We sell office furniture and want our own monitor arm: a desk-clamped mount that carries one flat monitor and lets the user move it freely.
Customers fit it themselves, at home and in dry offices, and move the screen several times a day.

1. It carries monitors of 2 to 6.5 kg, whose centre of mass lies about 40 mm in front of their rear mounting face. Their threaded holes form a 75 or 100 mm square, to VESA MIS-D.
2. The screen is moved with one hand, without tools and with no more than 30 N, and stays where it is let go.
3. The screen's centre travels at least 230 mm in height and reaches at least 370 mm above the desk.
4. At every height, the mounting face can stand at least 400 mm in front of the desk's back edge.
5. The screen tilts at least 75 degrees back and 40 degrees down, turns 75 degrees to each side, and changes between landscape and portrait.
6. It clamps to desks 10 to 70 mm thick without drilling them or marking the top. It covers no more than 120 x 120 mm of desk.
7. Many desks stand 20 mm from a wall. The clamp must fit in that gap.
8. It weighs no more than 2.8 kg.
9. Three times the heaviest monitor must not break anything.
10. Moving members must not trap fingers.
11. A power cable and a signal cable are guided along it.
12. The customer needs only hex keys to fit and adjust it.
13. We need 60,000 a year, at a factory cost of no more than 20 euros.
14. The maker is a metal-fittings factory. It makes no springs of its own, and assembles by hand at benches with simple fixtures.

The designer's answer:

**What the screen asks of the arm**

The heaviest monitor weighs 64 N. With the arm straight and level, its centre ends up 555 mm from the post's axis, so it loads the post with 64 × 0.555 = 36 N m. Three cases size the rest:

- Arm out in front: the base tips about its front edge.
- Arm along the desk's edge: the base tips about its side, which is much closer to the clamp.
- Head turned aside: the upper arm is twisted.

**Getting height for less than 30 N**

| Option | Sized at the brief's limits | Verdict |
|---|---|---|
| Carriage sliding on a pole | The screen's centre is 440 mm out. On an 80 mm guide, 28 N m gives 350 N at each rim. With friction of 0.15 that is 105 N of drag | Too stiff |
| Hinged arm held by friction | (64 + 7) N × 0.24 m = 17 N m of drag; lifting then takes about 140 N | Too stiff |
| Hinged arm with coil spring | For the same 10% rise in force over 31 mm, a 560 N spring needs about 300 mm of precompression | Longer than the arm |
| Hinged arm with gas spring | The force rises about 10% over the 31 mm used | Chosen; bought in |

Two links, 240 mm between pivots, form a parallelogram that keeps the head upright. They swing from 45 degrees up to 22 degrees down: 240 × (sin 45 + sin 22) = 260 mm of travel.

The gas spring pushes from a point below the top link's rear pivot to its front pivot. Its moment and the weight's both roughly follow the cosine of the link's angle, so all but light screens stay nearly balanced. Lift is spring force × lever / spring length. At level, with a 30% rise assumed over the full stroke, that is 610 × 28 / 238 = 72 N at the longest lever and 612 × 10.5 / 237 = 27 N at the shortest. Head and links take about 7 N, which leaves 65 and 20 N, about the weight of 6.5 and 2 kg. A 620 N spring would reach down only to 2.3 kg. An M6 screw moves the spring's foot over the 17.5 mm between these settings.

Drag takes up what balance leaves. Three disc springs press the top link on the flanges of its front bushes with 790 N: 2 × 790 × 0.2 × 6 mm = 1.9 N m. An M5 socket screw in the pivot bolt's end sets it, while a second hex key holds the bolt; a locknut would need a spanner to make up for wear. A nylon patch on the thread keeps the screw from working loose.

**Reaching forward, and folding back**

One long arm would hold the screen on a single arc, so I split the reach with an elbow. The elbow must stand high. A 28 × 3 steel tube, 204 mm tall, would weigh 380 g before any arm is fixed to it. One sloping casting gives the same height and 155 mm of reach together, on a post only 49 mm high. A lug in the arm meets a step on the post, so the lower arm stops along the desk's edge and can't swing back into the wall.

The casting is open below. Crossed ribs give it back the stiffness in twist that an open channel lacks.

**Holding on to the desk**

Along the edge, the screen's lever about the side pad is 512 mm and the clamp's is 43 mm: 64 × 512 / 43 = 760 N. With the arm's weight and a hand pushing down, I estimate 1070 N. An M8 screw at 2 N m gives 2 / (0.2 × 0.008) = 1250 N.

The screw has 53.5 mm of travel. The jaw therefore bolts to the upright in two positions, 30 mm apart, for desks up to 51 mm and from 28 to 81 mm. The upright's leg lies in a 5 mm raised hollow of the base plate, and 2 mm rubber pads keep steel off the desk.

**Joints that stay put in the head**

The heaviest screen loads the tilt joint with 64 × 74.5 mm = 4.8 N m. Nested disc springs squeeze it with 1950 N through wide nylon washers: 2 × 1950 × 0.18 × 9.6 mm = 6.7 N m. The swivel's bolt presses through a sleeve that slides in the fork's upper ear, so tightening doesn't bend the fork. The plate turns on a shouldered rivet with its own friction washer.

**Closing the gap between the links**

The bottom link runs inside the top one. Their pivot lines are furthest apart with the arm 29 degrees up: √(16² + 29²) = 33.1 mm. The flanges together reach 21 + 12 = 33 mm, so along the middle there is never more than a slit of 0.1 mm, too narrow for a finger.

**Pieces and processes at 60,000 a year**

Cast links would be lighter, but each would need its pivots drilled. Pressed steel has them pierced. The mass limit leaves room for steel, so the cost aim decides.

| Pieces | Material | Process and what it asks |
|---|---|---|
| Lower arm, elbow, knuckle, swivel block | Aluminium A380 | Die cast, machined only where a fit or thread needs it, powder coated; draft and cored pockets |
| Links (1.5 mm), yoke (3 mm) | Steel S355 | Formed in dies, powder coated; one thickness, inside bends of one thickness |
| Base plate (2.5), upright and jaw (5), VESA plate (2) | Steel S355 | Blanked and formed, powder coated; generous radii |
| Post | Steel 11SMnPb30 | Turned, step milled, zinc plated |
| Clamp screw, pivot bolt, plate rivet | Steel C10C | Cold headed, the pivot bolt's end then drilled and tapped; heads that the wire can fill |
| Slider, swivel sleeve | Sintered steel | Pressed; one outline along the pressing direction |
| Pressure pad | Steel DC01 | Pierced, dished, blanked, zinc plated |
| Arm bushes; cover; clips | Acetal; ABS; PA6 | Moulded; even walls, draft |
| Desk pads | EPDM | Cut from adhesive sheet |

Bought: the gas spring (560 N, 90 mm stroke), the slider's pin, link rivets, pivot bushes, disc springs, screws, nuts and washers.

**Building it at the bench**

1. Weld the upright under the base plate, screw on the post, and stick on the pads.
2. Run the clamp screw through the jaw, peen its tip over the pressure pad, and bolt the jaw to the upright.
3. Rivet the bottom link to the elbow from inside its pocket, while the pocket is empty.
4. Fit spring, slider and adjuster, then the knuckle, top link and cover.
5. Add the head; press the bushes into the lower arm.

The customer drops the arms together and tightens two grub screws, which stand in grooves and stop the joints lifting apart.

**Checking against the brief**

Four changes are still to be worked out and aren't in the model: the tilt's spring, the stronger clamp, a gas spring with reserve and a firmer front lug on the bottom link. All must be made before its release.

| Need | Verdict |
|---|---|
| 1 Monitors | Hole squares met. Balance at level isn't shown: 72 − 7 = 65 N faces the 64 N of 6.5 kg, and 27 − 7 = 20 N the 20 N of 2 kg, but the 30% rise is assumed and the gas spring's force tolerance is left out; its maker must give both. Missed at the top, where it reaches down only to 2.8 kg and drag must hold lighter screens. The gas spring has no reserve for ageing. Drag must hold what an aged spring no longer carries of 6.5 kg; that is to be tested. A stronger spring with a shorter least lever is to be worked out for both ends of the range |
| 2 Hand force, staying put | Missed at the tilt as set: tilting the heaviest screen back takes 6.7 + 4.8 = 11.5 N m, or about 58 N at 200 mm from the joint. The joint needs a bought torsion spring of about 2.5 N m; with drag cut to 3 N m, that leaves 3 + 4.8 − 2.5 = 5.3 N m, or 27 N, and still holds a 2 kg screen 75 degrees back, which weighs on the joint with only 20 N × 74.5 mm × cos 75 = 0.4 N m. The spring's room at the yoke and its run over the tilt are to be worked out, and the hand force tested. Lifting is to be tested; I estimate 10 to 21 N balanced, and 24 N to push a 2 kg screen down from the top. There it is pushed up with about 7.5 N, or 7.5 × 0.17 m = 1.3 N m, against the front pivot's 1.9 N m of drag. A 620 N spring would push with 1.9 N m and leave no reserve |
| 3 Height | Met: 260 mm of travel, from 153 up to 413 mm. Screens taller than 306 mm touch the desk before the bottom; up to 366 mm tall they still get 230 mm |
| 4 Reach | Met: 465 mm at the top, 535 mm at level, 517 mm at the bottom |
| 5 Angles | Met at the joints: 90 back, 45 down, 90 each side, full turn. To be tested with tall screens: with the arm low, they meet the top link before 90 back |
| 6 Desk | Thickness met, up to 81 mm; 95 × 106 mm covered. Marking to be tested |
| 7 Wall gap | Met in the model: 13.3 mm with screw heads. To be checked again with the stronger clamp |
| 8 Mass | Met in the model: 2.5 kg. To be checked again with the four changes |
| 9 Triple load | To be tested; I expect lift and tilt to sink to their stops, and the upright to take a slight set: along the edge the screen alone asks 3 × 760 = 2280 N of the clamp, and the upright yields from 2.8 / (0.2 × 0.008) = 1750 N. The stronger clamp must carry this load |
| 10 Fingers | To be tested with a probe; along their middle the links leave no window |
| 11 Cables | Room met: 19 × 15.9 mm in each clip, below the screw's head. Pressing thick cables past the 3.5 mm mouth is to be tested |
| 12 Hex keys | Met for clamp, arms, lift setting, lift drag, swivel and tilt. The plate's friction is fixed. Four M4 × 10 socket screws with washers must be packed for the monitor and aren't in the model yet; they reach 10 − 0.8 − 2 = 7.2 mm into its threads |
| 13 Cost | Not costed; before release, parts and bench time must be added up against 20 euros at 60,000 a year. Pressed links, a plain socket screw in place of a knob, and bought standard parts serve it |
| 14 Maker | Springs met: all are bought in. Assembly at the bench is to be tested |

One weak spot must go: nothing limits the clamp key. The upright starts to yield at about 2.8 N m, less than a hand can put on a hex key, and a bent clamp can drop the screen; 2 N m in the fitting instructions won't prevent that. Upright, jaw and base plate need thicker or stronger steel that stands a hard pull, to be worked out within the 6.7 mm left at the wall and the 0.3 kg left in mass, which the other three changes share. If the upright gets thicker, the base plate's hollow must deepen with it, to keep steel off the desk.

These weak spots must be settled before release too:

- The acetal bushes work near their lasting limit at the rims, and their press fit is smaller than its scatter; a key and the closed joint hold a loose one. Their creep and wear under several moves a day must be worked out, and the bushes lengthened if they don't last.
- A small spot at the bottom link's front lug may yield and settle when a heavy screen is turned aside. The lug needs to be wider or of thicker steel.

design.py (build123d, millimetres) builds the pieces and their assembly, and ends with product, the parts list, where each made piece names the folder of its shop programs. Part 1 of 2:

FILE: design.py
"""Desk-clamp monitor arm: a parallelogram, balanced by a gas spring, for screens of 2 to 6.5 kg."""
from math import atan, atan2, cos, degrees, radians, sin, tan

from build123d import *


# Clamp
CLAMP_W, CLAMP_T, CLAMP_R = 43, 5, 5
DART_X, DART_R, DART_RISE, DENT_R = 10, 7, 4, 3
JAW_Z, JAW_H, JAW_W = 49, 51, 38
CLAMP_HOLE_Z, CLAMP_HOLE_PITCH, M6_CLEAR, M6_SINK = 60.5, 30, 6.6, 13.5
UPRIGHT_Y, UPRIGHT_LEG, UPRIGHT_LEG_W, JAW_LEG, SCREW_REACH = 25, 80, 54, 36, 23
SCREW_D, SCREW_PITCH, SCREW_L, SCREW_HEAD_D, SCREW_HEAD_H = 8, 1.25, 58.5, 13, 8
TIP_D, TIP_HEAD_D, TIP_HEAD_H, TIP_PLAY = 5, 7, 1.2, 0.2
DISH_D, DISH_T, DISH_FLOOR, DISH_DEPTH = 44, 3, 24, 4

# Base
BASE_Z, BASE_W, BASE_T, BASE_R, RAISE, RAISE_W, RUBBER_T = 139, 95, 2.5, 18, 5, 61, 2
BASE_FRONT, RAISE_FRONT, RAISE_R = 86, 64, 22
SIDE_PAD_W, FRONT_PAD_W = 8.5, 58
SIDE_PAD_L, SIDE_PAD_Y, FRONT_PAD_L, FRONT_PAD_Y = 88, -22, 12, -79
POST_D, POST_H, POST_PCD, POST_GROOVE_Z, POST_TAP, POST_DRILL = 28, 49, 17, 24, 15, 18
POST_BORE, POST_BORE_DEPTH, SPIGOT_H, SPIGOT_GROOVE_Z, SPIGOT_BORE = 18, 27, 27, 14, 18
STEP_H, LUG_W = 6, 8  # a step on the post and a lug in the arm end the swing at the desk's edge
GROOVE_D, GROOVE_W, TAPER, BUSH_PLAY, BUSH_GRIP, SOCKET_D = 22.5, 6.4, 1, 0.1, 0.06, 32
GRUB_L, GRUB_TIP_D, GRUB_TIP_OUT, GRUB_TIP_L, KEY_D, KEY_L = 12, 3, 1.6, 3, 3, 6
FLANGE_D, FLANGE_T = 39, 1.5

# Lower arm
ARM_W, ARM_H, ARM_UNDER, ARM_SLOPE, ARM_WALL, ARM_DRAFT = 39.8, 204, 24, 0.9, 2.5, 0.6
ARM_REACH, ARM_DEPTH, ARM_ROOF, ARM_ROUND = 155, 42, 3.2, 10
RIB_T, RIB_Z, RIB_START, RIB_PITCH, RIB_FILLET = 1.8, 10, 39, 42, 1.6  # the crossed ribs carry the twist of the folded arm
ARM_CLIP_Y, CLIP_BOSS, EJECTOR_D, SLEEVE_H = 103, (19, 7.2), 5, 26
GRUB_BOSS_Y, GRUB_BOSS_D, CLIP_TAP, CLIP_DRILL = 19, 11, 9, 11

# Parallelogram: (y, z) on the elbow; along a link, s runs forward from its rear pivot and n up
LINK_L, UP, DOWN = 240, 45, -22
TOP_PIVOT, LOW_PIVOT = (-8.5, 43.5), (-24.5, 14.5)
CHEEK, BOSS_X, BOSS_D, PAD_X, PAD_D, ELBOW_D, ELBOW_BAND, SHOULDER_Z = 11.5, 15.3, 16, 12.4, 12, 40, 4, 35
SHEET, RIVET_D, WASHER_T, THIN_WASHER_T = 1.5, 5, 1.6, 1
REAR_D, PIVOT_D, LINK_PLAY, SIDE_PLAY, RIVET_GRIP, REAR_SHIM, SHROUD_R = 6, 8, 0.1, 0.1, 6, 0.5, 13.1
BUSH_T, REAR_BUSH, FRONT_BUSH = 1, (REAR_D, 8, 6, 12), (PIVOT_D, 10, 5.5, 15)  # bore, outside, length, flange
PIVOT_HEAD_D, PIVOT_HEAD_H, PIVOT_KEY, PIVOT_SOCKET = 13, 5, 5, 3
PIVOT_PLAY, PIVOT_THREAD_D, PIVOT_TAP, PIVOT_DRILL, DRAG_TRAVEL = 0.05, 5, 11, 13, 0.4
TOP_HALF, TOP_WEB, TOP_WEB_END, TOP_SKIRT, TOP_LUG = BOSS_X + BUSH_T + SIDE_PLAY + SHEET, 13, 8, 21, 8.5
LOW_HALF, LOW_WEB, LOW_WEB_END, LOW_SKIRT, LOW_LUG = PAD_X + SIDE_PLAY + SHEET, 10, 15, 12, 7
BEADS = [(0, 45, 14, -1), (55, 181, 17.5, 1), (192, LINK_L, 15, 1)]  # from s, to s, width, inward or outward
BEAD_H, LINK_CLIP_S, CLINCH_HOLE = 1.5, 142, 5.4
DIMPLES, DIMPLE_D, DIMPLE_H, SNAP_HOLE, COVER_PLAY = [(70, -12), (LINK_L - 70, -12)], 4, 1.1, 5.8, 0.25
COVER_T, COVER_RAKE = 1.4, 25

# Disc springs to DIN 2093: outside, bore, thickness, free height; and how far each is squeezed
DISC, HUB_DISC = (16, 8.2, 0.9, 1.25), (20, 10.2, 0.8, 1.35)
LIFT_SQUEEZE, TILT_SQUEEZE, HUB_SQUEEZE = 0.2, 0.25, 0.3  # 790 N, 1950 N a nested pair, 590 N

# Balance: lift = spring force x lever / spring length, 27 to 72 N; head and links take 7 N of it
LEVER, LEVER_LEAST, SPRING_N, SPRING_L, SPRING_STROKE = 28, 10.5, 560, 265, 90
ADJUSTER_Y, ADJUSTER_Z, POCKET_HALF, POCKET_BACK, ELBOW_WALL = 1.5, 59, 8.5, 9, 3.5
SLIDER_W, SLIDER_H, SLIDER_EYE, SLIDER_NOSE, EYE_D, EYE_T, EYE_END = 16, 15, 13.5, 7, 16, 10, 20
ADJUSTER_L, PIN_GRIP = 70, 0.02

# Head
PLATE_Z, VESA_HOLE, KEYHOLE_D, KEYHOLE_RISE = 550, 6.6, 11, 9
VESA = (75, 100)  # the hole squares of VESA MIS-D
PLATE_BOSS_D, NUB_AT, NUB, NUB_H, NUB_HOLE = 46, 17, (13, 5), 0.6, 2
PLATE_RIM = [(0, 12, 33), (30.3, 56.3, 6), (58.2, 56.3, 3), (58.2, 42.5, 20), (28, 0, 61), (58.2, -42.5, 20),
             (58.2, -58.3, 9), (41, -58.3, 8), (35.5, -53, 4), (27, -53, 6), (0, -29, 35)]
HUB_D = 17
PLATE_T, PLATE_BOSS_H, PLATE_BOSS_SLOPE, HUB_H, HUB_SHANK, TENON_D = 2, 5, 60, 1.8, 10, 7
HUB_SHIM, FRICTION_D, FRICTION_T = 0.2, 30, 2.5
FORK_REACH, FORK_HALF, THROAT, THROAT_R, SEAT_H, WAVE_H = 30, 16, 12, 3, 0.4, 1.9
EAR_BORE, SWIVEL_SLEEVE_D, SWIVEL_SLEEVE_H, NUT_FLATS, NUT_BOSS_D, NUT_BOSS_H = 16.5, 16.4, 7, 13, 21, 4
BLOCK_L, BLOCK_R, BLOCK_H, BLOCK_W, BLOCK_CORE_D, BLOCK_WEB, BOLT_HOLE = 31, 11, 18, 24, 14, 6, 8.2
TILT_WASHER_D, TILT_WASHER_T, TILT_NUT_HOLE, TILT_NUT_D, TILT_NUT_H, TILT_NUT_SHANK = 24, 2, 10.5, 12.7, 5.5, 1.4
YOKE_T, YOKE_REACH, YOKE_HALF, TILT_UP, TILT_DOWN = 3, 22, 13, 90, 45

# Cable clip
CLIP_W, CLIP_H, CLIP_L, CLIP_T, CLIP_GAP, CLIP_RECESS = 24, 24, 12, 2.5, 3.5, 11
CLIP_KEY_W = 13.6

DRAFT = 1


def along(origin, s, n, angle):
    """The (y, z) that lies s forward of origin and n above it, on a line that rises at angle."""
    a = radians(angle)
    return origin[0] - s * cos(a) + n * sin(a), origin[1] + s * sin(a) + n * cos(a)


def lean(depth, angle=DRAFT):
    return depth * tan(radians(angle))


UPRIGHT_H = BASE_Z - JAW_Z + CLAMP_T
POST_Z = BASE_Z + RAISE + BASE_T
ELBOW_Z = POST_Z + ARM_H + 2 * FLANGE_T
POST_HOLES = [(POST_PCD / 2 * sin(radians(a)), -POST_PCD / 2 * cos(radians(a))) for a in (0, 115, 245)]  # uneven, so that the post fits one way only
POST_BUSH_H = POST_H - STEP_H
CLAMP_HOLES = [CLAMP_HOLE_Z + i * CLAMP_HOLE_PITCH for i in range(3)]
ARM_ANGLE = degrees(atan(ARM_SLOPE))
ARM_CLIP = (0, -ARM_CLIP_Y, ARM_UNDER + ARM_SLOPE * ARM_CLIP_Y)
GRUBS = [(0, POST_GROOVE_Z - FLANGE_T), (-ARM_REACH, ARM_H + FLANGE_T - SPIGOT_GROOVE_Z)]
FLOOR_Z = TOP_PIVOT[1] - LEVER - SLIDER_H / 2
NUT_Z = FLOOR_Z - 4.5
KNUCKLE_LOW = (LOW_PIVOT[0] - TOP_PIVOT[0], LOW_PIVOT[1] - TOP_PIVOT[1])
FORK = (KNUCKLE_LOW[0] - FORK_REACH, PLATE_Z - ELBOW_Z - along(TOP_PIVOT, LINK_L, 0, UP)[1])
FRONT_BOSS_X = BOSS_X + SIDE_PLAY  # the link springs over the front bushes, and its bolt presses it on their flanges
FORK_GAP = BLOCK_H + 2 * WASHER_T
YOKE_W = BLOCK_W + 2 * (TILT_WASHER_T + YOKE_T)
LIFT_DISC_H, TILT_DISC_H, HUB_DISC_H = DISC[3] - LIFT_SQUEEZE, DISC[3] - TILT_SQUEEZE, HUB_DISC[3] - HUB_SQUEEZE
PIVOT_SHANK = 2 * TOP_HALF + 3 * LIFT_DISC_H - DRAG_TRAVEL
HUB_SHOULDER = FRICTION_T + PLATE_T + HUB_SHIM + 2 * HUB_DISC_H
MIN, MAX = (Align.CENTER, Align.CENTER, Align.MIN), (Align.CENTER, Align.CENTER, Align.MAX)


def mirrored(half):
    """A whole outline from its corners on the +x side."""
    return half + [(-x, *rest) for x, *rest in half[::-1] if x]


def outline(corners):
    """A face from corners (x, y) or (x, y, radius), in either order."""
    clockwise = sum(a[0] * b[1] - a[1] * b[0] for a, b in zip(corners, corners[1:] + corners[:1])) < 0
    with BuildSketch() as sketch:
        Polygon(*[corner[:2] for corner in corners[::-1 if clockwise else 1]], align=None)
        for x, y, radius in (corner for corner in corners if len(corner) == 3):
            fillet(sketch.vertices().sort_by_distance((x, y, 0))[0], radius)
    return sketch.sketch


def prism(corners, plane, amount, both=True, taper=0):
    with BuildPart() as part:
        with BuildSketch(plane):
            add(outline(corners))
        extrude(amount=amount, both=both, taper=taper)
    return part.part


def turned(corners):
    """A round piece from its (r, z) corners."""
    with BuildPart() as part:
        with BuildSketch(Plane.XZ):
            add(outline(corners))
        revolve(axis=Axis.Z)
    return part.part


def emboss(length, width, height):
    """A round-ended boss with 45 degree walls, by the sizes of its top; it stands on z = 0, along y."""
    with BuildPart() as boss:
        with BuildSketch():
            if length > width:
                SlotOverall(length + 2 * height, width + 2 * height, rotation=90)
            else:
                Circle(width / 2 + height)
        extrude(amount=height, taper=45)
    return boss.part


def cross_hole(at, d):
    return Location((0, *at), (0, 90, 0)) * Solid.make_cylinder(d / 2, 60, Plane.XY.offset(-30))


def channel(half, web, t, depth):
    """A U section with its web on top, bent to an inside radius of one thickness."""
    return mirrored([(half, web, 2 * t), (half, -depth), (half - t, -depth), (half - t, web - t, t)])


# ---------------------------------------------------------------- clamp and base
def angle_form():
    """Bent plate with two darts; its inside corner is the x axis, one leg points to -y and the other to +z."""
    t, r = CLAMP_T, CLAMP_R
    darts = [Location((x, 0, 0), (45, 0, 0)) for x in (-DART_X, DART_X)]
    with BuildPart() as form:
        with Locations(*darts):
            with Locations((0, 0, DART_RISE - DART_R)):
                Cylinder(DART_R, 24, rotation=(90, 0, 0))
        Box(CLAMP_W, 40, 40, align=(Align.CENTER, Align.MAX, Align.MIN), mode=Mode.INTERSECT)
        add(prism([(-110, 0), (0, 0, r), (0, 130), (t, 130), (t, -t, r + t), (-110, -t)], Plane.YZ, CLAMP_W))
        with Locations(*darts):
            with Locations((0, 0, DART_RISE - t - DENT_R)):
                Cylinder(DENT_R, 30, rotation=(90, 0, 0), mode=Mode.SUBTRACT)
    return form.part


def clamp_angle(leg, width, height):
    with BuildPart() as angle:
        add(angle_form())
        add(prism(mirrored([(width / 2, height, 6), (width / 2, -CLAMP_T - 1)]), Plane.XZ, leg), mode=Mode.INTERSECT)
        fillet(angle.edges().filter_by(Axis.Z).group_by(Axis.Y)[0], 10)
    return angle.part


def make_upright():
    """Its leg is welded along both edges under the base plate, which it stiffens; it is widest beside the post."""
    wings = mirrored([(CLAMP_W / 2, -CLAMP_R - 1), (UPRIGHT_LEG_W / 2, -CLAMP_R - 6, 5), (UPRIGHT_LEG_W / 2, -2 * UPRIGHT_Y, 20), (CLAMP_W / 2, 12 - UPRIGHT_LEG)])
    with BuildPart() as upright:
        add(clamp_angle(UPRIGHT_LEG, CLAMP_W, UPRIGHT_H))
        add(prism(wings, Plane.XY, -CLAMP_T, both=False))
        with Locations(*[Location((0, 0, BASE_Z - z), (90, 0, 0)) for z in CLAMP_HOLES]):
            Hole(M6_CLEAR / 2)
        with Locations(*[(x, y - UPRIGHT_Y) for x, y in POST_HOLES]):
            CounterSinkHole(M6_CLEAR / 2, M6_SINK / 2, CLAMP_T + 1, 90)
    return upright.part


def make_jaw():
    with BuildPart() as jaw:
        add(clamp_angle(JAW_LEG, JAW_W, JAW_H))
        with Locations(*[Location((0, 0, z - JAW_Z), (90, 0, 0)) for z in CLAMP_HOLES[:2]]):
            Hole(3)  # M6
        with Locations((0, -SCREW_REACH)):
            Hole(SCREW_D / 2)  # M8, four turns in the plate
    return jaw.part


def make_clamp_screw(tip=None):
    """Socket head as ISO 4762 M8; the tip is peened over the pad. Tightened to 2 N m, it clamps with 1250 N; the worst pose needs 1070."""
    top, neck = SCREW_HEAD_H + SCREW_L, DISH_T + TIP_PLAY
    tip = tip or [(TIP_D / 2, neck), (TIP_HEAD_D / 2, neck), (TIP_HEAD_D / 2, neck + TIP_HEAD_H, 0.8), (0, neck + TIP_HEAD_H)]
    with BuildPart() as screw:
        add(turned([(0, 0), (SCREW_HEAD_D / 2, 0, 0.6), (SCREW_HEAD_D / 2, SCREW_HEAD_H), (SCREW_D / 2, SCREW_HEAD_H),
                    (SCREW_D / 2, top), (TIP_D / 2, top), *[(r, top + z, *rest) for r, z, *rest in tip]]))
        with BuildSketch():
            RegularPolygon(3, 6, major_radius=False)
        extrude(amount=4.5, mode=Mode.SUBTRACT)
    return screw.part


def make_pressure_pad():
    floor, rim = DISH_FLOOR / 2, DISH_FLOOR / 2 + DISH_DEPTH
    hole = TIP_D / 2 + 0.15
    return turned([(hole, 0), (floor, 0, 1.5), (rim, DISH_DEPTH, 1), (DISH_D / 2, DISH_DEPTH), (DISH_D / 2, DISH_DEPTH + DISH_T),
                   (rim, DISH_DEPTH + DISH_T, 1.5), (floor, DISH_T, 1), (hole, DISH_T)])


BASE_RIM = mirrored([(BASE_W / 2, UPRIGHT_Y + CLAMP_T, 6), (BASE_W / 2, -BASE_FRONT, BASE_R)])


def base_form(depth):
    """All that lies more than depth under the base plate's top; the raised centre runs out at the back."""
    grow = RAISE - lean(depth, 22.5)
    with BuildPart() as form:
        with Locations((0, 0, BASE_T - depth)):
            Box(160, 200, 20, align=MAX)
        with BuildSketch(Plane.XY.offset(BASE_T - depth)):
            add(outline(mirrored([(RAISE_W / 2 + grow, 80, RAISE_R + grow), (RAISE_W / 2 + grow, -RAISE_FRONT - grow, RAISE_R + grow)])))
        extrude(amount=RAISE, taper=45)
        fillet(form.edges().group_by(Axis.Z)[-1], 6.5 - depth)
        fillet(form.faces().sort_by(SortBy.AREA)[-2].inner_wires()[0].edges(), 4 + depth)
    return form.part


def make_base_plate():
    with BuildPart() as plate:
        add(prism(BASE_RIM, Plane.XY, 10))
        add(base_form(0), mode=Mode.INTERSECT)
        add(base_form(BASE_T), mode=Mode.SUBTRACT)
        with Locations(*POST_HOLES):
            Hole(M6_CLEAR / 2)
    return plate.part


def pad_rim(width, length):
    return mirrored([(width / 2, length / 2, 2), (width / 2, -length / 2, 2)])


def make_side_pad():
    return prism(pad_rim(SIDE_PAD_W, SIDE_PAD_L), Plane.XY, RUBBER_T, both=False)


def make_front_pad():
    return prism(pad_rim(FRONT_PAD_W, FRONT_PAD_L), Plane.XY, RUBBER_T, both=False)


def journal(height, groove):
    """(r, z) corners of post and spigot: the taper that the bush is moulded with, and the grub screw's groove."""
    r = lambda z: POST_D / 2 - lean(z, TAPER)
    low, high = groove - GROOVE_W / 2, groove + GROOVE_W / 2
    return [(r(0), 0), (r(low), low), (GROOVE_D / 2, low), (GROOVE_D / 2, high), (r(high), high), (r(height - 1), height - 1), (r(height) - 1, height)]


def make_post():
    """The arm's lug runs over the step, and meets the wall that is left standing in front of it."""
    with BuildPart() as post:
        r, floor = POST_BORE / 2, POST_H - POST_BORE_DEPTH
        add(turned([(0, 0), *journal(POST_H, POST_GROOVE_Z), (r, POST_H), (r, floor), (0, floor - lean(r, 20))]))
        with Locations((0, -LUG_W / 2 - lean(STEP_H), POST_BUSH_H)):
            Box(POST_D, POST_D, STEP_H, align=(Align.CENTER, Align.MIN, Align.MIN), mode=Mode.SUBTRACT)
        with Locations(*POST_HOLES):
            Cylinder(3, POST_TAP, align=MIN, mode=Mode.SUBTRACT)  # M6
            Cylinder(2.5, POST_DRILL, align=MIN, mode=Mode.SUBTRACT)
    return post.part


def grub_passage(z):
    return Location((0, 0, z), (-90, 0, 0)) * Solid.make_cylinder(GROOVE_W / 2, 60)


def bush_key(play=0):
    r, length = KEY_D / 2 + play, KEY_L + 5 * play
    return Solid.make_cone(r, r - lean(length, 2), length, Plane((0, SOCKET_D / 2 - 0.2, 0)))


def bush(height, groove):
    """It is pressed into the socket's taper, whose size its thin wall takes; its key lines its hole up with the grub screw."""
    bore, seat = POST_D / 2 + BUSH_PLAY, (SOCKET_D + BUSH_GRIP) / 2
    with BuildPart() as sleeve:
        add(turned([(bore, 0), (FLANGE_D / 2, 0), (FLANGE_D / 2, FLANGE_T), (seat, FLANGE_T),
                    (seat - lean(height - FLANGE_T, TAPER), height), (bore - lean(height, TAPER), height)]))
        add(Pos(0, 0, FLANGE_T) * bush_key())
        add(grub_passage(groove), mode=Mode.SUBTRACT)
    return sleeve.part


def make_post_bush():
    return bush(POST_BUSH_H, POST_GROOVE_Z)


def make_elbow_bush():
    return bush(SPIGOT_H, SPIGOT_GROOVE_Z)


# ---------------------------------------------------------------- lower arm
def arm_beam(inset=0):
    with BuildPart() as beam:
        with BuildSketch():
            with Locations((0, -ARM_REACH / 2)):
                SlotCenterToCenter(ARM_REACH, ARM_W - 2 * inset, rotation=90)
        extrude(amount=ARM_DEPTH - inset, taper=ARM_DRAFT)
        fillet(beam.edges().group_by(Axis.Z)[-1], ARM_ROUND - inset)
    return beam.part

def arm_hollow():
    """The open underside of the level arm, with its ribs and bosses left standing."""
    roof, half, r = ARM_DEPTH - ARM_ROOF, ARM_W / 2 - ARM_WALL, RIB_FILLET
    cross = degrees(atan2(half, RIB_PITCH / 2))
    nodes = [(0, -RIB_START - i * RIB_PITCH) for i in range(3)]
    boss_at = (0, 2 - ARM_CLIP_Y)
    with BuildPart() as hollow:
        with BuildSketch() as plan:
            Rectangle(2 * half, ARM_REACH, align=(Align.CENTER, Align.MAX))
            with Locations((0, 0), (0, -ARM_REACH)):
                Circle(ARM_W / 2, mode=Mode.SUBTRACT)
            fillet(plan.vertices(), r)
        extrude(amount=RIB_Z, taper=DRAFT)
        with BuildSketch(Plane.XY.offset(RIB_Z)):  # the cells between the ribs, drawn small and grown to round their corners
            add(plan.sketch)
            offset(amount=-r - lean(RIB_Z), kind=Kind.INTERSECTION)
            with Locations(nodes[0]):
                Rectangle(RIB_T + 2 * r, ARM_REACH, align=(Align.CENTER, Align.MAX), mode=Mode.SUBTRACT)
            with Locations(*[Location(at, way * cross) for at in nodes for way in (1, -1)]):
                Rectangle(RIB_T + 2 * r, 60, mode=Mode.SUBTRACT)
            with Locations(boss_at):
                SlotOverall(*(size + 2 * r + 0.2 for size in CLIP_BOSS), rotation=90, mode=Mode.SUBTRACT)
            with Locations(nodes[1]):
                Circle(EJECTOR_D / 2 + r + 0.2, mode=Mode.SUBTRACT)
            offset(amount=r)
        extrude(amount=roof - RIB_Z, taper=DRAFT)
        add(prism(mirrored([(half + 0.2, roof, ARM_ROUND - ARM_WALL), (half + 0.2, -1)]), Plane.XZ, ARM_REACH), mode=Mode.INTERSECT)
        with Locations((*nodes[1], RIB_Z)):
            Cone(EJECTOR_D / 2 - 0.3, EJECTOR_D / 2, RIB_Z - 1, align=MAX, mode=Mode.SUBTRACT)
        with BuildSketch(Plane.XY.offset(RIB_Z)):
            with Locations(boss_at):
                SlotOverall(*CLIP_BOSS, rotation=90)
        extrude(amount=-RIB_Z - 1, taper=0.7, mode=Mode.SUBTRACT)
    return hollow.part


def sloped(level):
    """The arm is drawn level on its parting plane; shearing it to the slope keeps its sockets and its draft upright."""
    return level.transform_geometry(Matrix([[1, 0, 0, 0], [0, 1, 0, 0], [0, -ARM_SLOPE, 1, ARM_UNDER], [0, 0, 0, 1]]))

def arm_casting():
    r, sleeve_z, socket_h = ARM_W / 2, ARM_H - SLEEVE_H, POST_BUSH_H - FLANGE_T + 0.5
    lug = mirrored([(LUG_W / 2, SOCKET_D / 2), (LUG_W / 2, POST_BORE / 2 - 2, 1)])
    with BuildPart() as level:
        add(arm_beam())
        Cone(r - lean(45, ARM_DRAFT), r, 45, align=MAX)
        with Locations((0, -ARM_REACH)):
            Cone(r, r - lean(62, ARM_DRAFT), 62, align=MIN)
        for y, z in ((0, 0), (-ARM_REACH, 34)):  # bosses for the grub screws
            add(Pos(0, y + GRUB_BOSS_Y, z) * turned([(0, 0), (GRUB_BOSS_D / 2 + 0.5, 0), (GRUB_BOSS_D / 2, 33, 3), (0, 33)]))
        add(arm_hollow(), mode=Mode.SUBTRACT)
        add(turned([(0, -20), (15, -20), (14, ARM_DEPTH - ARM_ROOF, 5), (0, ARM_DEPTH - ARM_ROOF)]), mode=Mode.SUBTRACT)
    with BuildPart() as arm:
        add(sloped(level.part))
        Box(60, 3 * ARM_REACH, ARM_H, align=MIN, mode=Mode.INTERSECT)
        Cone(SOCKET_D / 2, SOCKET_D / 2 - lean(socket_h, TAPER), socket_h, align=MIN, mode=Mode.SUBTRACT)
        add(prism(lug, Plane.XY.offset(socket_h), 20, both=False, taper=-DRAFT) & sloped(arm_beam(1)))
        with Locations((0, -ARM_REACH, sleeve_z)):
            Cone(SOCKET_D / 2 - lean(SLEEVE_H, TAPER), SOCKET_D / 2, SLEEVE_H, align=MIN, mode=Mode.SUBTRACT)
            Cone(18.2, 17, 40, align=MAX, mode=Mode.SUBTRACT)
            with Locations((-2.4, 16.3), (2.4, 16.3)):
                Cone(1.3, 1.6, 8, align=MAX)  # ribs under the sleeve
        with Locations(Location(), Location((0, -ARM_REACH, ARM_H), (0, 180, 0))):
            add(bush_key(0.1), mode=Mode.SUBTRACT)
    return arm.part


def make_lower_arm():
    with BuildPart() as arm:
        add(arm_casting())
        with Locations(*[Location((0, y + GROOVE_D / 2, z), (-90, 0, 0)) for y, z in GRUBS]):
            Cylinder(3, 14, align=MIN, mode=Mode.SUBTRACT)  # M6
        with Locations(Location(ARM_CLIP, (-ARM_ANGLE, 0, 0))):
            Cylinder(2, CLIP_TAP, align=MIN, mode=Mode.SUBTRACT)  # M4
            Cylinder(1.65, CLIP_DRILL, align=MIN, mode=Mode.SUBTRACT)
    return arm.part


CLIP_FRONT = [(-CLIP_L / 2, 1), (-CLIP_L / 2, -BEAD_H - CLIP_T - 0.5), (CLIP_L / 2, CLIP_T - CLIP_H + 0.5), (CLIP_L / 2, -CLIP_H - 1)]


def make_cable_clip():
    """A hook, open at the left; it leans so that a driver reaches the screw. On the link, its pad keys into the bead. The screw's head is sunk."""
    half, seat, inside, near, far = CLIP_W / 2, -BEAD_H - CLIP_T, CLIP_W / 2 - CLIP_T, -CLIP_L / 2, 1.5 * CLIP_L
    key, recess = CLIP_KEY_W / 2, CLIP_RECESS / 2
    hook = [(-key, 0), (key, 0), (key, -BEAD_H), (half, -BEAD_H, 1.5), (half, -CLIP_H, 4), (-half, -CLIP_H, 4), (-half, seat - CLIP_GAP, 1),
            (-inside, seat - CLIP_GAP, 1), (-inside, CLIP_T - CLIP_H, 1.5), (inside, CLIP_T - CLIP_H, 1.5), (inside, seat, 1.5),
            (recess, seat), (recess, -CLIP_T, 0.8), (-recess, -CLIP_T, 0.8), (-recess, seat), (-half, seat, 1), (-half, -BEAD_H, 1), (-key, -BEAD_H)]
    with BuildPart() as clip:
        add(prism(hook, Plane.XZ.offset(-near), near - far, both=False, taper=0.6))
        add(prism(CLIP_FRONT + [(y + CLIP_L, z) for y, z in CLIP_FRONT[::-1]], Plane.YZ, CLIP_W), mode=Mode.INTERSECT)
        Hole(2.25)
    return clip.part


# ---------------------------------------------------------------- upper arm
def pivot_bosses(at, low, boss_x):
    """Bosses for the top link's bushes, pads for the bottom link, and a shroud that keeps fingers from the top link's stop."""
    with BuildPart() as bosses:
        with BuildSketch(Plane.YZ):
            with Locations(at):
                Circle(SHROUD_R)
        extrude(amount=CHEEK, taper=DRAFT)
        with BuildSketch(Plane.YZ.offset(CHEEK)):
            with Locations(at):
                Circle(BOSS_D / 2 + 0.2)
        extrude(amount=boss_x - CHEEK, taper=3)
        with BuildSketch(Plane.YZ):
            with Locations(low):
                Circle(PAD_D / 2)
        extrude(amount=PAD_X, taper=DRAFT)
        mirror(about=Plane.YZ)
    return bosses.part


def pocket(side, y_end, half_end, way):
    """The room that a slide cores out: a side outline, widening by the draft from its end at y_end."""
    plan = mirrored([(half_end, y_end, 1), (half_end + lean(60), y_end + way * 60)])
    return prism(side, Plane.YZ, CHEEK) & prism(plan, Plane.XY, 80)


def elbow_pocket():
    roof = ADJUSTER_Z - 7.5
    return pocket([(POCKET_BACK + 1, FLOOR_Z + 0.1), (POCKET_BACK + 1, roof), (POCKET_BACK - 60, roof + 2), (POCKET_BACK - 60, FLOOR_Z - 8.5)], POCKET_BACK, POCKET_HALF, -1)


def shoulder_pockets():
    with BuildPart() as pockets:  # cored from behind, so that the shoulders are shells
        with BuildSketch(Plane.XZ.offset(-ELBOW_D / 2 - 4)):
            for way in (1, -1):
                add(outline([(way * x, z, 1.5) for x, z in ((CHEEK - 0.9, 4.6), (16.6, 4.6), (16, SHOULDER_Z - 6), (CHEEK - 0.9, SHOULDER_Z - 6))]))
        extrude(amount=ELBOW_D / 2 + 10, taper=1.2)
    return pockets.part


def spigot_hollow():
    return turned([(0, NUT_Z), (SPIGOT_BORE / 2, NUT_Z, 1), (SPIGOT_BORE / 2 + lean(35, 1.2), NUT_Z - 35), (0, NUT_Z - 35)])


def elbow_body():
    back, (ay, az), (by, _) = POCKET_BACK + ELBOW_WALL, TOP_PIVOT, LOW_PIVOT
    stop_low = along(TOP_PIVOT, TOP_WEB_END, TOP_WEB - SHEET - 1, UP)  # the top link's web ends on this face when the arm is up
    stop_high = (stop_low[0] + ADJUSTER_Z - stop_low[1], ADJUSTER_Z)
    side = [(back, 0.8), (back, ADJUSTER_Z, 4), stop_high, stop_low, (ay - 9, az), (ay - 9, 30, 10), (by - 7, 19, 8), (by - 7, 0.8, 4)]
    with BuildPart() as elbow:
        Cylinder(ELBOW_D / 2, ELBOW_BAND, align=MIN)
        with BuildSketch(Plane.XY.offset(ELBOW_BAND)):
            Circle(ELBOW_D / 2)
        with BuildSketch(Plane.XY.offset(SHOULDER_Z)):
            with Locations((0, -2)):
                Ellipse(ELBOW_D / 2 - 0.8, back + 1)
        loft()
        add(prism([(-22, -1), (22, -1), (22, 3), (back + 0.3, ELBOW_BAND + 0.5, 2), (back - 1, SHOULDER_Z + 0.5, 3), (-1, SHOULDER_Z + 0.5, 3), (-15, 24, 5), (-15.5, 3.5), (-22, 3)], Plane.YZ, 21, taper=2), mode=Mode.INTERSECT)
        add(prism(side, Plane.YZ, CHEEK, taper=DRAFT))
        add(pivot_bosses(TOP_PIVOT, LOW_PIVOT, BOSS_X))
        with Locations((0, ADJUSTER_Y + 0.5, ADJUSTER_Z + SEAT_H)):
            Cylinder(5.5, 2, align=MAX)
        add([elbow_pocket(), shoulder_pockets()], mode=Mode.SUBTRACT)
    return elbow.part


def make_elbow():
    with BuildPart() as elbow:
        add(elbow_body())
        add(turned([(0, 0), *[(r, -z) for r, z in journal(SPIGOT_H, SPIGOT_GROOVE_Z)], (0, -SPIGOT_H)]))
        add(spigot_hollow(), mode=Mode.SUBTRACT)
        add([cross_hole(TOP_PIVOT, REAR_BUSH[1]), cross_hole(LOW_PIVOT, RIVET_D + LINK_PLAY)], mode=Mode.SUBTRACT)
        with Locations((0, ADJUSTER_Y)):
            Hole(M6_CLEAR / 2)  # the screw floats, so that the slider can lie on the pocket's wall
    return elbow.part


def knuckle_pocket():
    front = FORK[0] + THROAT + 4
    return pocket([(front - 1, -5), (-8, 10), (30, 11), (30, -45), (front - 1, -43)], front, 5.1, 1)


def nut_pocket():
    with BuildPart() as pocket:
        with BuildSketch(Plane.XY.offset(FORK[1] - FORK_HALF)):
            with Locations((0, FORK[0])):
                RegularPolygon(NUT_FLATS / 2 + 0.1, 6, major_radius=False)
        extrude(amount=-NUT_BOSS_H, taper=-2)
    return pocket.part


def knuckle_body():
    (dy, dz), (vy, vz) = KNUCKLE_LOW, FORK
    stop_low, stop_high = (along((0, 0), -TOP_WEB_END, n, DOWN) for n in (TOP_WEB - SHEET - 1, TOP_WEB + 1))  # met by the top link when the arm is down
    top, bottom = vz + FORK_HALF, vz - FORK_HALF
    side = [stop_low, stop_high, (-8, stop_high[1], 6), (vy + THROAT + 1, top, 6), (vy - 13, top), (vy - 13, bottom),
            (dy - 12, bottom, 6), (dy - 6, dz - 7.5, 6), (dy + 4.5, dz - 7.5, 7.5), (9, -2.5)]
    with BuildPart() as knuckle:
        add(prism(side, Plane.YZ, CHEEK, taper=DRAFT))
        add(prism(mirrored([(CHEEK + 0.2, 20), (CHEEK + 0.2, vy - CHEEK, CHEEK)]), Plane.XY, 60), mode=Mode.INTERSECT)
        add(pivot_bosses((0, 0), KNUCKLE_LOW, FRONT_BOSS_X))
        with Locations((0, vy, bottom - NUT_BOSS_H)):
            Cylinder(NUT_BOSS_D / 2, NUT_BOSS_H + 1, align=MIN)
        add([knuckle_pocket(), nut_pocket()], mode=Mode.SUBTRACT)
    return knuckle.part


def make_knuckle():
    """The swivel's sleeve slides in the upper ear, so the bolt presses the block on the lower ear and can't bend the fork."""
    with BuildPart() as knuckle:
        add(knuckle_body())
        add(prism(fork_gap(), Plane.YZ, BOSS_X), mode=Mode.SUBTRACT)
        add([cross_hole((0, 0), FRONT_BUSH[1]), cross_hole(KNUCKLE_LOW, RIVET_D + LINK_PLAY)], mode=Mode.SUBTRACT)
        with Locations((0, *FORK)):
            Hole(BOLT_HOLE / 2)
            Cylinder(EAR_BORE / 2, FORK_HALF, align=MIN, mode=Mode.SUBTRACT)
    return knuckle.part


def fork_gap(stock=0):
    (vy, vz), half = FORK, FORK_GAP / 2 - stock
    return [(vy - 20, vz - half), (vy + THROAT - stock, vz - half, THROAT_R), (vy + THROAT - stock, vz + half, THROAT_R), (vy - 20, vz + half)]


# (s, n) corners of a flange's end, s from its pivot toward the middle; the flanges stay deep, so that no finger gets between the links
TOP_REAR = [(TOP_WEB_END, TOP_LUG, 0.8), (-TOP_LUG, TOP_LUG, 8.4), (-TOP_LUG, -7, 8.4), (30, -TOP_SKIRT, 30)]
TOP_FRONT = [*TOP_REAR[:2], (-TOP_LUG, -TOP_SKIRT, 8.4)]
LOW_END = [(LOW_WEB_END, -6, 0.8), (-LOW_LUG, -6, 6), (-LOW_LUG, 6, 6), (8, LOW_SKIRT, 15)]


def link(form, web, rear, front, pins):
    """A channel, trimmed to a link that runs from a pivot at the origin to one at y = -LINK_L."""
    past_web = (rear[0][0], 2 * web)
    side = [(-s, *rest) for s, *rest in [past_web, *rear]] + [(s - LINK_L, *rest) for s, *rest in [*front[::-1], past_web]]
    with BuildPart() as part:
        add(form)
        add(prism(side, Plane.YZ, 20), mode=Mode.INTERSECT)
        add([cross_hole((y, 0), d + LINK_PLAY) for y, d in zip((0, -LINK_L), pins)], mode=Mode.SUBTRACT)
    return part.part


def make_top_link():
    dimple = emboss(DIMPLE_D, DIMPLE_D, DIMPLE_H)
    with BuildPart() as top:
        add(link(prism(channel(TOP_HALF, TOP_WEB, SHEET, 30), Plane.XZ, LINK_L + 30), TOP_WEB, TOP_REAR, TOP_FRONT, (REAR_D, PIVOT_D)))
        for face, mode in ((TOP_HALF, Mode.ADD), (TOP_HALF - SHEET, Mode.SUBTRACT)):
            with Locations(*[Location((way * face, -s, n), (0, way * 90, 0)) for way in (1, -1) for s, n in DIMPLES]):
                add(dimple, mode=mode)
    return top.part


def beaded_channel():
    with BuildPart() as form:
        add(prism(channel(LOW_HALF, LOW_WEB, SHEET, 30), Plane.XZ, LINK_L + 30).rotate(Axis.Y, 180))
        for start, end, width, way in BEADS:
            for side, mode in ((1, Mode.ADD), (-1, Mode.SUBTRACT)):
                with Locations(Location((0, -(start + end) / 2, (1 + way * side) * SHEET / 2 - LOW_WEB), (0, 90 - 90 * way, 0))):
                    shrink = 2 * BEAD_H - side * lean(SHEET, 22.5)
                    add(emboss(end - start - shrink, width - shrink, BEAD_H), mode=mode)
    return form.part


def make_bottom_link():
    with BuildPart() as low:
        add(link(beaded_channel(), -LOW_WEB, LOW_END, LOW_END, (RIVET_D, RIVET_D)))
        with Locations((0, -LINK_CLIP_S)):
            Hole(CLINCH_HOLE / 2)
    return low.part


COVER_SIDE = [(TOP_WEB - 1.5 - COVER_RAKE, 20), (TOP_WEB - 1.5 - COVER_RAKE, TOP_WEB - 1.5), (-TOP_SKIRT - 0.5 - COVER_RAKE, -TOP_SKIRT - 0.5, 10)]
COVER_SIDE += [(-LINK_L - y, *rest) for y, *rest in COVER_SIDE[::-1]]


def cover_form(wall):
    half, top, low = TOP_HALF + COVER_PLAY + wall, TOP_WEB + 0.05 + wall, -TOP_SKIRT - 5
    return prism(mirrored([(half, top, 2 * SHEET + wall), (half + lean(top - low, 0.6), low)]), Plane.XZ, LINK_L + 20)


def make_link_cover():
    with BuildPart() as cover:
        add(cover_form(COVER_T))
        add(cover_form(0), mode=Mode.SUBTRACT)
        add(prism(COVER_SIDE, Plane.YZ, 25), mode=Mode.INTERSECT)
        add([cross_hole((-s, n), SNAP_HOLE) for s, n in DIMPLES], mode=Mode.SUBTRACT)
    return cover.part


def make_pivot_bolt():
    """The screw in its end sets the lift's drag; the end stops that screw's washer before the disc springs go flat."""
    r = (PIVOT_D - PIVOT_PLAY) / 2
    with BuildPart() as bolt:
        add(turned([(0, PIVOT_HEAD_H), (PIVOT_HEAD_D / 2, PIVOT_HEAD_H, 0.6), (PIVOT_HEAD_D / 2, 0), (r, 0), (r, -PIVOT_SHANK, 0.2),
                    (0, -PIVOT_SHANK)]))
        with Locations((0, 0, -PIVOT_SHANK)):
            Cylinder(PIVOT_THREAD_D / 2, PIVOT_TAP, align=MIN, mode=Mode.SUBTRACT)  # M5
            Cylinder(2.1, PIVOT_DRILL, align=MIN, mode=Mode.SUBTRACT)
        with BuildSketch(Plane.XY.offset(PIVOT_HEAD_H)):
            RegularPolygon(PIVOT_KEY / 2, 6, major_radius=False)
        extrude(amount=-PIVOT_SOCKET, mode=Mode.SUBTRACT)
    return bolt.part


SLIDER_PLAN = mirrored([(EYE_T / 2 + 0.3, EYE_D / 2 - SLIDER_EYE + 0.3, 0.5), (EYE_T / 2 + 0.3, -SLIDER_EYE - SLIDER_NOSE, 0.5),
                        (SLIDER_W / 2, -SLIDER_EYE - SLIDER_NOSE, 1.5), (SLIDER_W / 2, POCKET_BACK - ADJUSTER_Y - 0.1, 1)])


def make_slider():
    with BuildPart() as slider:
        add(prism(SLIDER_PLAN, Plane.XY, SLIDER_H / 2))
        Hole(3)  # M6
        add(cross_hole((-SLIDER_EYE, 0), PIVOT_D - PIN_GRIP), mode=Mode.SUBTRACT)  # reamed in line; the pin is pressed in
    return slider.part


# ---------------------------------------------------------------- head
def block_body():
    tilt = (-BLOCK_L, 0)
    fin = [(-4, BLOCK_H / 2 - 1), (-CHEEK - 1, BLOCK_H / 2 - 1), (-CHEEK - 2, YOKE_REACH, 1.5), along(tilt, YOKE_REACH, 8, TILT_UP), along(tilt, 6, 0, 45),
           along(tilt, YOKE_REACH, -8, -TILT_DOWN), along(tilt, YOKE_REACH, -12.5, -TILT_DOWN), (-CHEEK - 1, 1 - BLOCK_H / 2), (-4, 1 - BLOCK_H / 2)]
    with BuildPart() as block:
        Cylinder(BLOCK_R, BLOCK_H)
        with BuildSketch(Plane.YZ):
            with Locations(tilt):
                Circle(TILT_WASHER_D / 2)
        extrude(amount=BLOCK_W / 2, both=True, taper=DRAFT)
        add(prism(fin, Plane.YZ, 3, taper=1.5))  # its two flats stop the yoke
        add(prism([(-7, -2.5, 1), (-7, 2.5, 1), (-BLOCK_L, 2.5), (-BLOCK_L, -2.5)], Plane.YZ, THROAT, taper=2))  # its edges stop the swivel
        with Locations(*[Location((way * BLOCK_WEB / 2, *tilt), (0, way * 90, 0)) for way in (1, -1)]):  # cored, so that only the rims rub
            Cone(BLOCK_CORE_D / 2, BLOCK_CORE_D / 2 + lean(BLOCK_W / 2, 2), BLOCK_W / 2, align=MIN, mode=Mode.SUBTRACT)
    return block.part


def make_swivel_block():
    with BuildPart() as block:
        add(block_body())
        Hole(BOLT_HOLE / 2)
        add(cross_hole((-BLOCK_L, 0), BOLT_HOLE), mode=Mode.SUBTRACT)
    return block.part


def make_swivel_sleeve():
    return washer(BOLT_HOLE, SWIVEL_SLEEVE_D, SWIVEL_SLEEVE_H)


def make_yoke():
    """Its web lies on top, and the tilt axis is the x axis."""
    web = YOKE_REACH + YOKE_T
    with BuildPart() as yoke:
        add(prism(channel(YOKE_W / 2, web, YOKE_T, 20), Plane.XZ, YOKE_HALF))
        add(prism(mirrored([(YOKE_HALF, web + 1), (YOKE_HALF, -YOKE_HALF, YOKE_HALF - 0.5)]), Plane.YZ, YOKE_W), mode=Mode.INTERSECT)
        add(cross_hole((0, 0), BOLT_HOLE), mode=Mode.SUBTRACT)
        Cylinder(TILT_NUT_HOLE / 2, YOKE_W, rotation=(0, -90, 0), align=MIN, mode=Mode.SUBTRACT)
        Hole(TENON_D / 2 + 0.05)
    return yoke.part


def plate_form(depth):
    """All that lies more than depth behind the plate's face, which is z = 0."""
    floor, z = PLATE_BOSS_D / 2 + lean(depth, PLATE_BOSS_SLOPE / 2), -depth
    rim = floor + lean(PLATE_BOSS_H, 90 - PLATE_BOSS_SLOPE)
    with BuildPart() as form:
        add(turned([(0, z - PLATE_BOSS_H), (floor, z - PLATE_BOSS_H, 2 + depth), (rim, z, 4 - depth), (100, z), (100, -20), (0, -20)]))
        add(Rot(0, 0, 135) * Pos(NUB_AT, 0, z - PLATE_BOSS_H) * emboss(NUB[0] - 2 * NUB_H, NUB[1] - 2 * NUB_H, NUB_H))
    return form.part

def plate_rim():
    """The outline with its two open slots."""
    x, half, top = VESA[1] / 2, VESA_HOLE / 2, PLATE_RIM[1][1]
    slot = [(x - half, top, 1), (x - half, x - half, half - 0.05), (x + half, x - half, half - 0.05), (x + half, top, 1)]
    return mirrored(PLATE_RIM[:2] + slot + PLATE_RIM[2:])


def make_vesa_plate():
    near, far = VESA[0] / 2, VESA[1] / 2
    with BuildPart() as plate:
        with BuildSketch():
            add(outline(plate_rim()))
            with Locations(*[(way * x, -x) for way in (1, -1) for x in (near, far)]):
                Circle(VESA_HOLE / 2, mode=Mode.SUBTRACT)
            with Locations((-near, near + KEYHOLE_RISE), (near, near + KEYHOLE_RISE)):
                Circle(KEYHOLE_D / 2, mode=Mode.SUBTRACT)
                with Locations((0, -KEYHOLE_RISE / 2)):
                    SlotCenterToCenter(KEYHOLE_RISE, VESA_HOLE, rotation=90, mode=Mode.SUBTRACT)
            Circle(HUB_SHANK / 2 + 0.15, mode=Mode.SUBTRACT)
            with PolarLocations(NUB_AT, 1, 135):
                Circle(NUB_HOLE / 2, mode=Mode.SUBTRACT)
        extrude(amount=10, both=True)
        add(plate_form(0), mode=Mode.INTERSECT)
        add(plate_form(PLATE_T), mode=Mode.SUBTRACT)
    return plate.part


def make_plate_rivet(tail=None):
    """Its shoulder seats on the yoke at z = 0, and squeezes two disc springs by about half of their travel."""
    top = HUB_SHOULDER + HUB_H
    tail = tail or [(TENON_D / 2, -YOKE_T), (5, -YOKE_T), (5, -YOKE_T - 1.5, 1.2), (0, -YOKE_T - 1.5)]
    return turned([(0, top), (HUB_D / 2 - 0.6, top), (HUB_D / 2, top - 0.6), (HUB_D / 2, HUB_SHOULDER), (HUB_SHANK / 2, HUB_SHOULDER), (HUB_SHANK / 2, 0), (TENON_D / 2, 0), *tail])

# ---------------------------------------------------------------- bought parts
def screw(head, d, length, key, depth):
    """head: (r, z) corners from the axis at its top down to the shank."""
    with BuildPart() as part:
        add(turned([*head, (d / 2, 0.1 * d - length), (0.4 * d, -length), (0, -length)]))
        with BuildSketch(Plane.XY.offset(head[0][1])):
            if key:
                RegularPolygon(key / 2, 6, major_radius=False)
            else:
                Rectangle(4.4, 0.9)
                Rectangle(0.9, 4.4)
        extrude(amount=-depth, mode=Mode.SUBTRACT)
    return part.part


def button_screw(d, length):
    return screw([(0, 0.55 * d), (0.4 * d, 0.55 * d), (0.72 * d, 0.36 * d, 0.5 * d), (0.875 * d, 0.08 * d), (0.875 * d, 0), (d / 2, 0)], d, length, int(0.7 * d), 0.33 * d)


def washer(bore, outside, t):
    return turned([(bore / 2, 0), (outside / 2, 0), (outside / 2, t), (bore / 2, t)])


def lock_nut(d, flats, hexagon, height):
    with BuildPart() as nut:
        with BuildSketch():
            RegularPolygon(flats / 2, 6, major_radius=False)
        extrude(amount=hexagon)
        add(turned([(0, hexagon), (0.47 * flats, hexagon), (0.4 * flats, height), (0, height)]))
        Hole(d / 2)
    return nut.part


def link_rivet(d, grip):
    """Semi-tubular, as set: only its hollow tip is rolled over, with 0.1 of play, so the shank doesn't swell and the link turns."""
    curl, end = 0.14 * d, -grip - 0.16 * d
    return turned([(0, 0.3 * d), (0.48 * d, 0.3 * d, 1.6 * d), (0.9 * d, 0.08 * d), (0.9 * d, 0), (d / 2, 0), (d / 2, -grip), (0.75 * d, -grip),
                   (0.75 * d, end, curl), (0.35 * d, end, curl), (0.35 * d, 0.2 - grip), (0, 1 - grip)])


def flanged_bush(bore, outside, length, flange):
    end = BUSH_T - length
    return turned([(bore / 2, end), (outside / 2, end, 0.4), (outside / 2, 0), (flange / 2, 0), (flange / 2, BUSH_T, 0.2), (bore / 2, BUSH_T, 0.3)])


def make_grub_screw():
    """Its steel end stands in the groove and keeps the joint together; only the nylon tip, at z = 0, rubs."""
    with BuildPart() as grub:
        add(Pos(0, 0, GRUB_L) * screw([(0, 0), (3, 0)], 6, GRUB_L - GRUB_TIP_OUT, 3, 3.5))
        add(make_grub_tip(), mode=Mode.SUBTRACT)
    return grub.part


def make_grub_tip():
    return Solid.make_cylinder(GRUB_TIP_D / 2, GRUB_TIP_L)


def clinch_nut(d, hole, shank, outside, height):
    return turned([(d / 2, -shank), (hole / 2, -shank), (hole / 2, 0), (outside / 2, 0), (outside / 2, height), (d / 2, height)])


def disc_spring(size, height):
    """At its working height, which is less than its free one; the outer edge is down."""
    outside, bore, t, _ = size
    return turned([(outside / 2, 0), (outside / 2, t), (bore / 2, height), (bore / 2, height - t)])


def make_wave_washer():
    """DIN 137 B 8 at its working height; it is 3 high when free."""
    t = 0.8
    rim = lambda r: Edge.make_spline([(r * cos(radians(a)), r * sin(radians(a)), (WAVE_H - t) / 2 * (1 + cos(radians(3 * a)))) for a in range(0, 360, 10)], periodic=True)
    with BuildPart() as wave:
        extrude(Face.make_surface_from_curves(rim(4.2), rim(7.5)), amount=t, dir=(0, 0, 1))
    return wave.part


def spring_eye():
    with BuildPart() as eye:
        Cylinder(EYE_D / 2, EYE_T)
        Box(EYE_END - 3, 0.8 * EYE_D, EYE_T, align=(Align.MIN, Align.CENTER, Align.CENTER))
        with Locations((EYE_END - 1.5, 0)):
            Cylinder(0.45 * EYE_D, 3, rotation=(0, 90, 0))
        Hole(PIVOT_D / 2 + 0.05)
    return eye.part


def make_spring_tube():
    """Eyes, rod and tube of the 8/18 series; stroke and force are to order."""
    end = EYE_END + SPRING_STROKE + 42
    with BuildPart() as tube:
        add(turned([(0, EYE_END), (9, EYE_END, 3.6), (9, end, 1.8), (4.1, end), (4.1, EYE_END + 6), (0, EYE_END + 6)]).rotate(Axis.Y, 90))
        add(spring_eye())
    return tube.part


def make_spring_rod():
    end = SPRING_L - EYE_END - 8 - SPRING_STROKE
    with BuildPart() as rod:
        add(turned([(0, EYE_END), (4, EYE_END), (4, end), (0, end)]).rotate(Axis.Y, 90))
        add(spring_eye())
    return rod.part


if __name__ == "__main__":
    elbow_rivet, clip, side_pad = link_rivet(RIVET_D, RIVET_GRIP), make_cable_clip(), make_side_pad()
    rear_bush, front_bush = flanged_bush(*REAR_BUSH), flanged_bush(*FRONT_BUSH)
    lift_disc, tilt_disc, hub_disc = disc_spring(DISC, LIFT_DISC_H), disc_spring(DISC, TILT_DISC_H), disc_spring(HUB_DISC, HUB_DISC_H)
    nylon8, washer6, nut6 = washer(8.4, 16, WASHER_T), washer(6.4, 12, WASHER_T), lock_nut(6, 10, 5.2, 7)
    tilt_washer, rivet_washer = washer(8.4, TILT_WASHER_D, TILT_WASHER_T), washer(5.3, 10, THIN_WASHER_T)
    head_bolt, head_nut, jaw_screw = button_screw(8, 45), lock_nut(8, NUT_FLATS, 6.8, 9.2), button_screw(6, 10)
    base_screw = screw([(0, 0), (6.72, 0), (3, -3.72)], 6, 20, 4, 2.6)
    grub_screw, grub_tip = make_grub_screw(), make_grub_tip()
    pivot_screw = screw([(0, 2.75), (2, 2.75), (3.9, 1.8, 2.5), (4.75, 0.4), (4.75, 0), (2.5, 0)], 5, 10, 3, 1.65)
    clip_screws = [screw([(0, 3.1), (2.4, 3.1), (4, 1.4), (4, 0), (2, 0)], 4, length, 0, 1.7) for length in (10, 8)]
    adjuster = screw([(0, 6), (4.5, 6), (5, 5.4), (5, 0), (3, 0)], 6, ADJUSTER_L, 5, 3.3)

    jaw = Pos(0, UPRIGHT_Y - CLAMP_T, JAW_Z)
    clamp = Pos(0, UPRIGHT_Y - CLAMP_T - SCREW_REACH, 0)
    arm = Pos(0, 0, POST_Z + FLANGE_T)
    elbow = Pos(0, -ARM_REACH, ELBOW_Z)
    top_rear, low_rear = elbow * Pos(0, *TOP_PIVOT), elbow * Pos(0, *LOW_PIVOT)
    top_link, low_link = top_rear * Rot(-UP, 0, 0), low_rear * Rot(-UP, 0, 0)
    knuckle = elbow * Pos(0, *along(TOP_PIVOT, LINK_L, 0, UP))
    low_front = knuckle * Pos(0, *KNUCKLE_LOW)
    slider = elbow * Pos(0, ADJUSTER_Y, TOP_PIVOT[1] - LEVER)
    rod_eye = slider * Pos(0, -SLIDER_EYE, 0)
    strut = knuckle.position - rod_eye.position
    swivel = knuckle * Pos(0, *FORK)
    sleeve_top = swivel * Pos(0, 0, FORK_GAP / 2 + SWIVEL_SLEEVE_H)
    tilt = swivel * Pos(0, -BLOCK_L, 0)
    yoke = tilt * Rot(90, 0, 0)
    hub = yoke * Pos(0, 0, YOKE_REACH + YOKE_T)
    clips = [arm * Location(ARM_CLIP, (-ARM_ANGLE, 0, 0)), low_link * Pos(0, -LINK_CLIP_S, BEAD_H - LOW_WEB)]
    flip = Rot(0, 180, 0)
    side = lambda x: Location((x, 0, 0), (0, 90 if x > 0 else -90, 0))  # at x, facing outward
    grubs = [arm * Location((0, y + GROOVE_D / 2, z), (-90, 0, 0)) for y, z in GRUBS]
    lift_stack, tilt_stack = knuckle * side(-TOP_HALF), tilt * side(YOKE_W / 2)
    lift_discs = [Pos(), Pos(0, 0, 2 * LIFT_DISC_H) * flip, Pos(0, 0, 2 * LIFT_DISC_H)]  # three in series
    tilt_h = 2 * (TILT_DISC_H + DISC[2])
    tilt_discs = [end * Pos(0, 0, z) for end in (Pos(), Pos(0, 0, tilt_h) * flip) for z in (0, DISC[2])]  # two nested pairs in series

    assembly = Compound(children=[
        Pos(0, 0, BASE_Z) * make_base_plate(),  # Base plate-1
        *[Pos(way * (BASE_W - SIDE_PAD_W) / 2, SIDE_PAD_Y, BASE_Z - RUBBER_T) * side_pad for way in (1, -1)],  # Side pad
        Pos(0, FRONT_PAD_Y, BASE_Z - RUBBER_T) * make_front_pad(),  # Front pad-1
        Pos(0, 0, POST_Z) * make_post(),  # Post-1
        Pos(0, UPRIGHT_Y, BASE_Z) * flip * make_upright(),  # Upright-1
        *[Pos(x, y, BASE_Z) * flip * base_screw for x, y in POST_HOLES],  # Base screw
        jaw * make_jaw(),  # Jaw-1
        *[Location((0, UPRIGHT_Y + CLAMP_T, z), (-90, 0, 0)) * jaw_screw for z in CLAMP_HOLES[:2]],  # Jaw screw
        clamp * make_clamp_screw(),  # Clamp screw-1
        clamp * Pos(0, 0, SCREW_HEAD_H + SCREW_L) * make_pressure_pad(),  # Pressure pad-1
        Pos(0, 0, POST_Z) * make_post_bush(),  # Post bush-1
        arm * make_lower_arm(),  # Lower arm-1
        elbow * flip * make_elbow_bush(),  # Elbow bush-1
        *[place * grub_screw for place in grubs],  # Grub screw
        *[place * grub_tip for place in grubs],  # Grub tip
        *[place * clip for place in clips],  # Cable clip
        clips[0] * Pos(0, 0, -CLIP_T) * flip * clip_screws[0],  # Arm clip screw-1
        clips[1] * Pos(0, 0, -CLIP_T) * flip * clip_screws[1],  # Link clip screw-1
        clips[1] * Pos(0, 0, SHEET) * clinch_nut(4, CLINCH_HOLE, 0.9, 7.9, 2),  # Clinch nut-1
        elbow * make_elbow(),  # Elbow-1
        low_link * make_bottom_link(),  # Bottom link-1
        *[low_rear * side(way * (LOW_HALF + THIN_WASHER_T - RIVET_GRIP)) * flip * elbow_rivet for way in (1, -1)],  # Elbow rivet

        *[low_rear * side(x) * rivet_washer for x in (LOW_HALF, -LOW_HALF)],  # Rivet washer
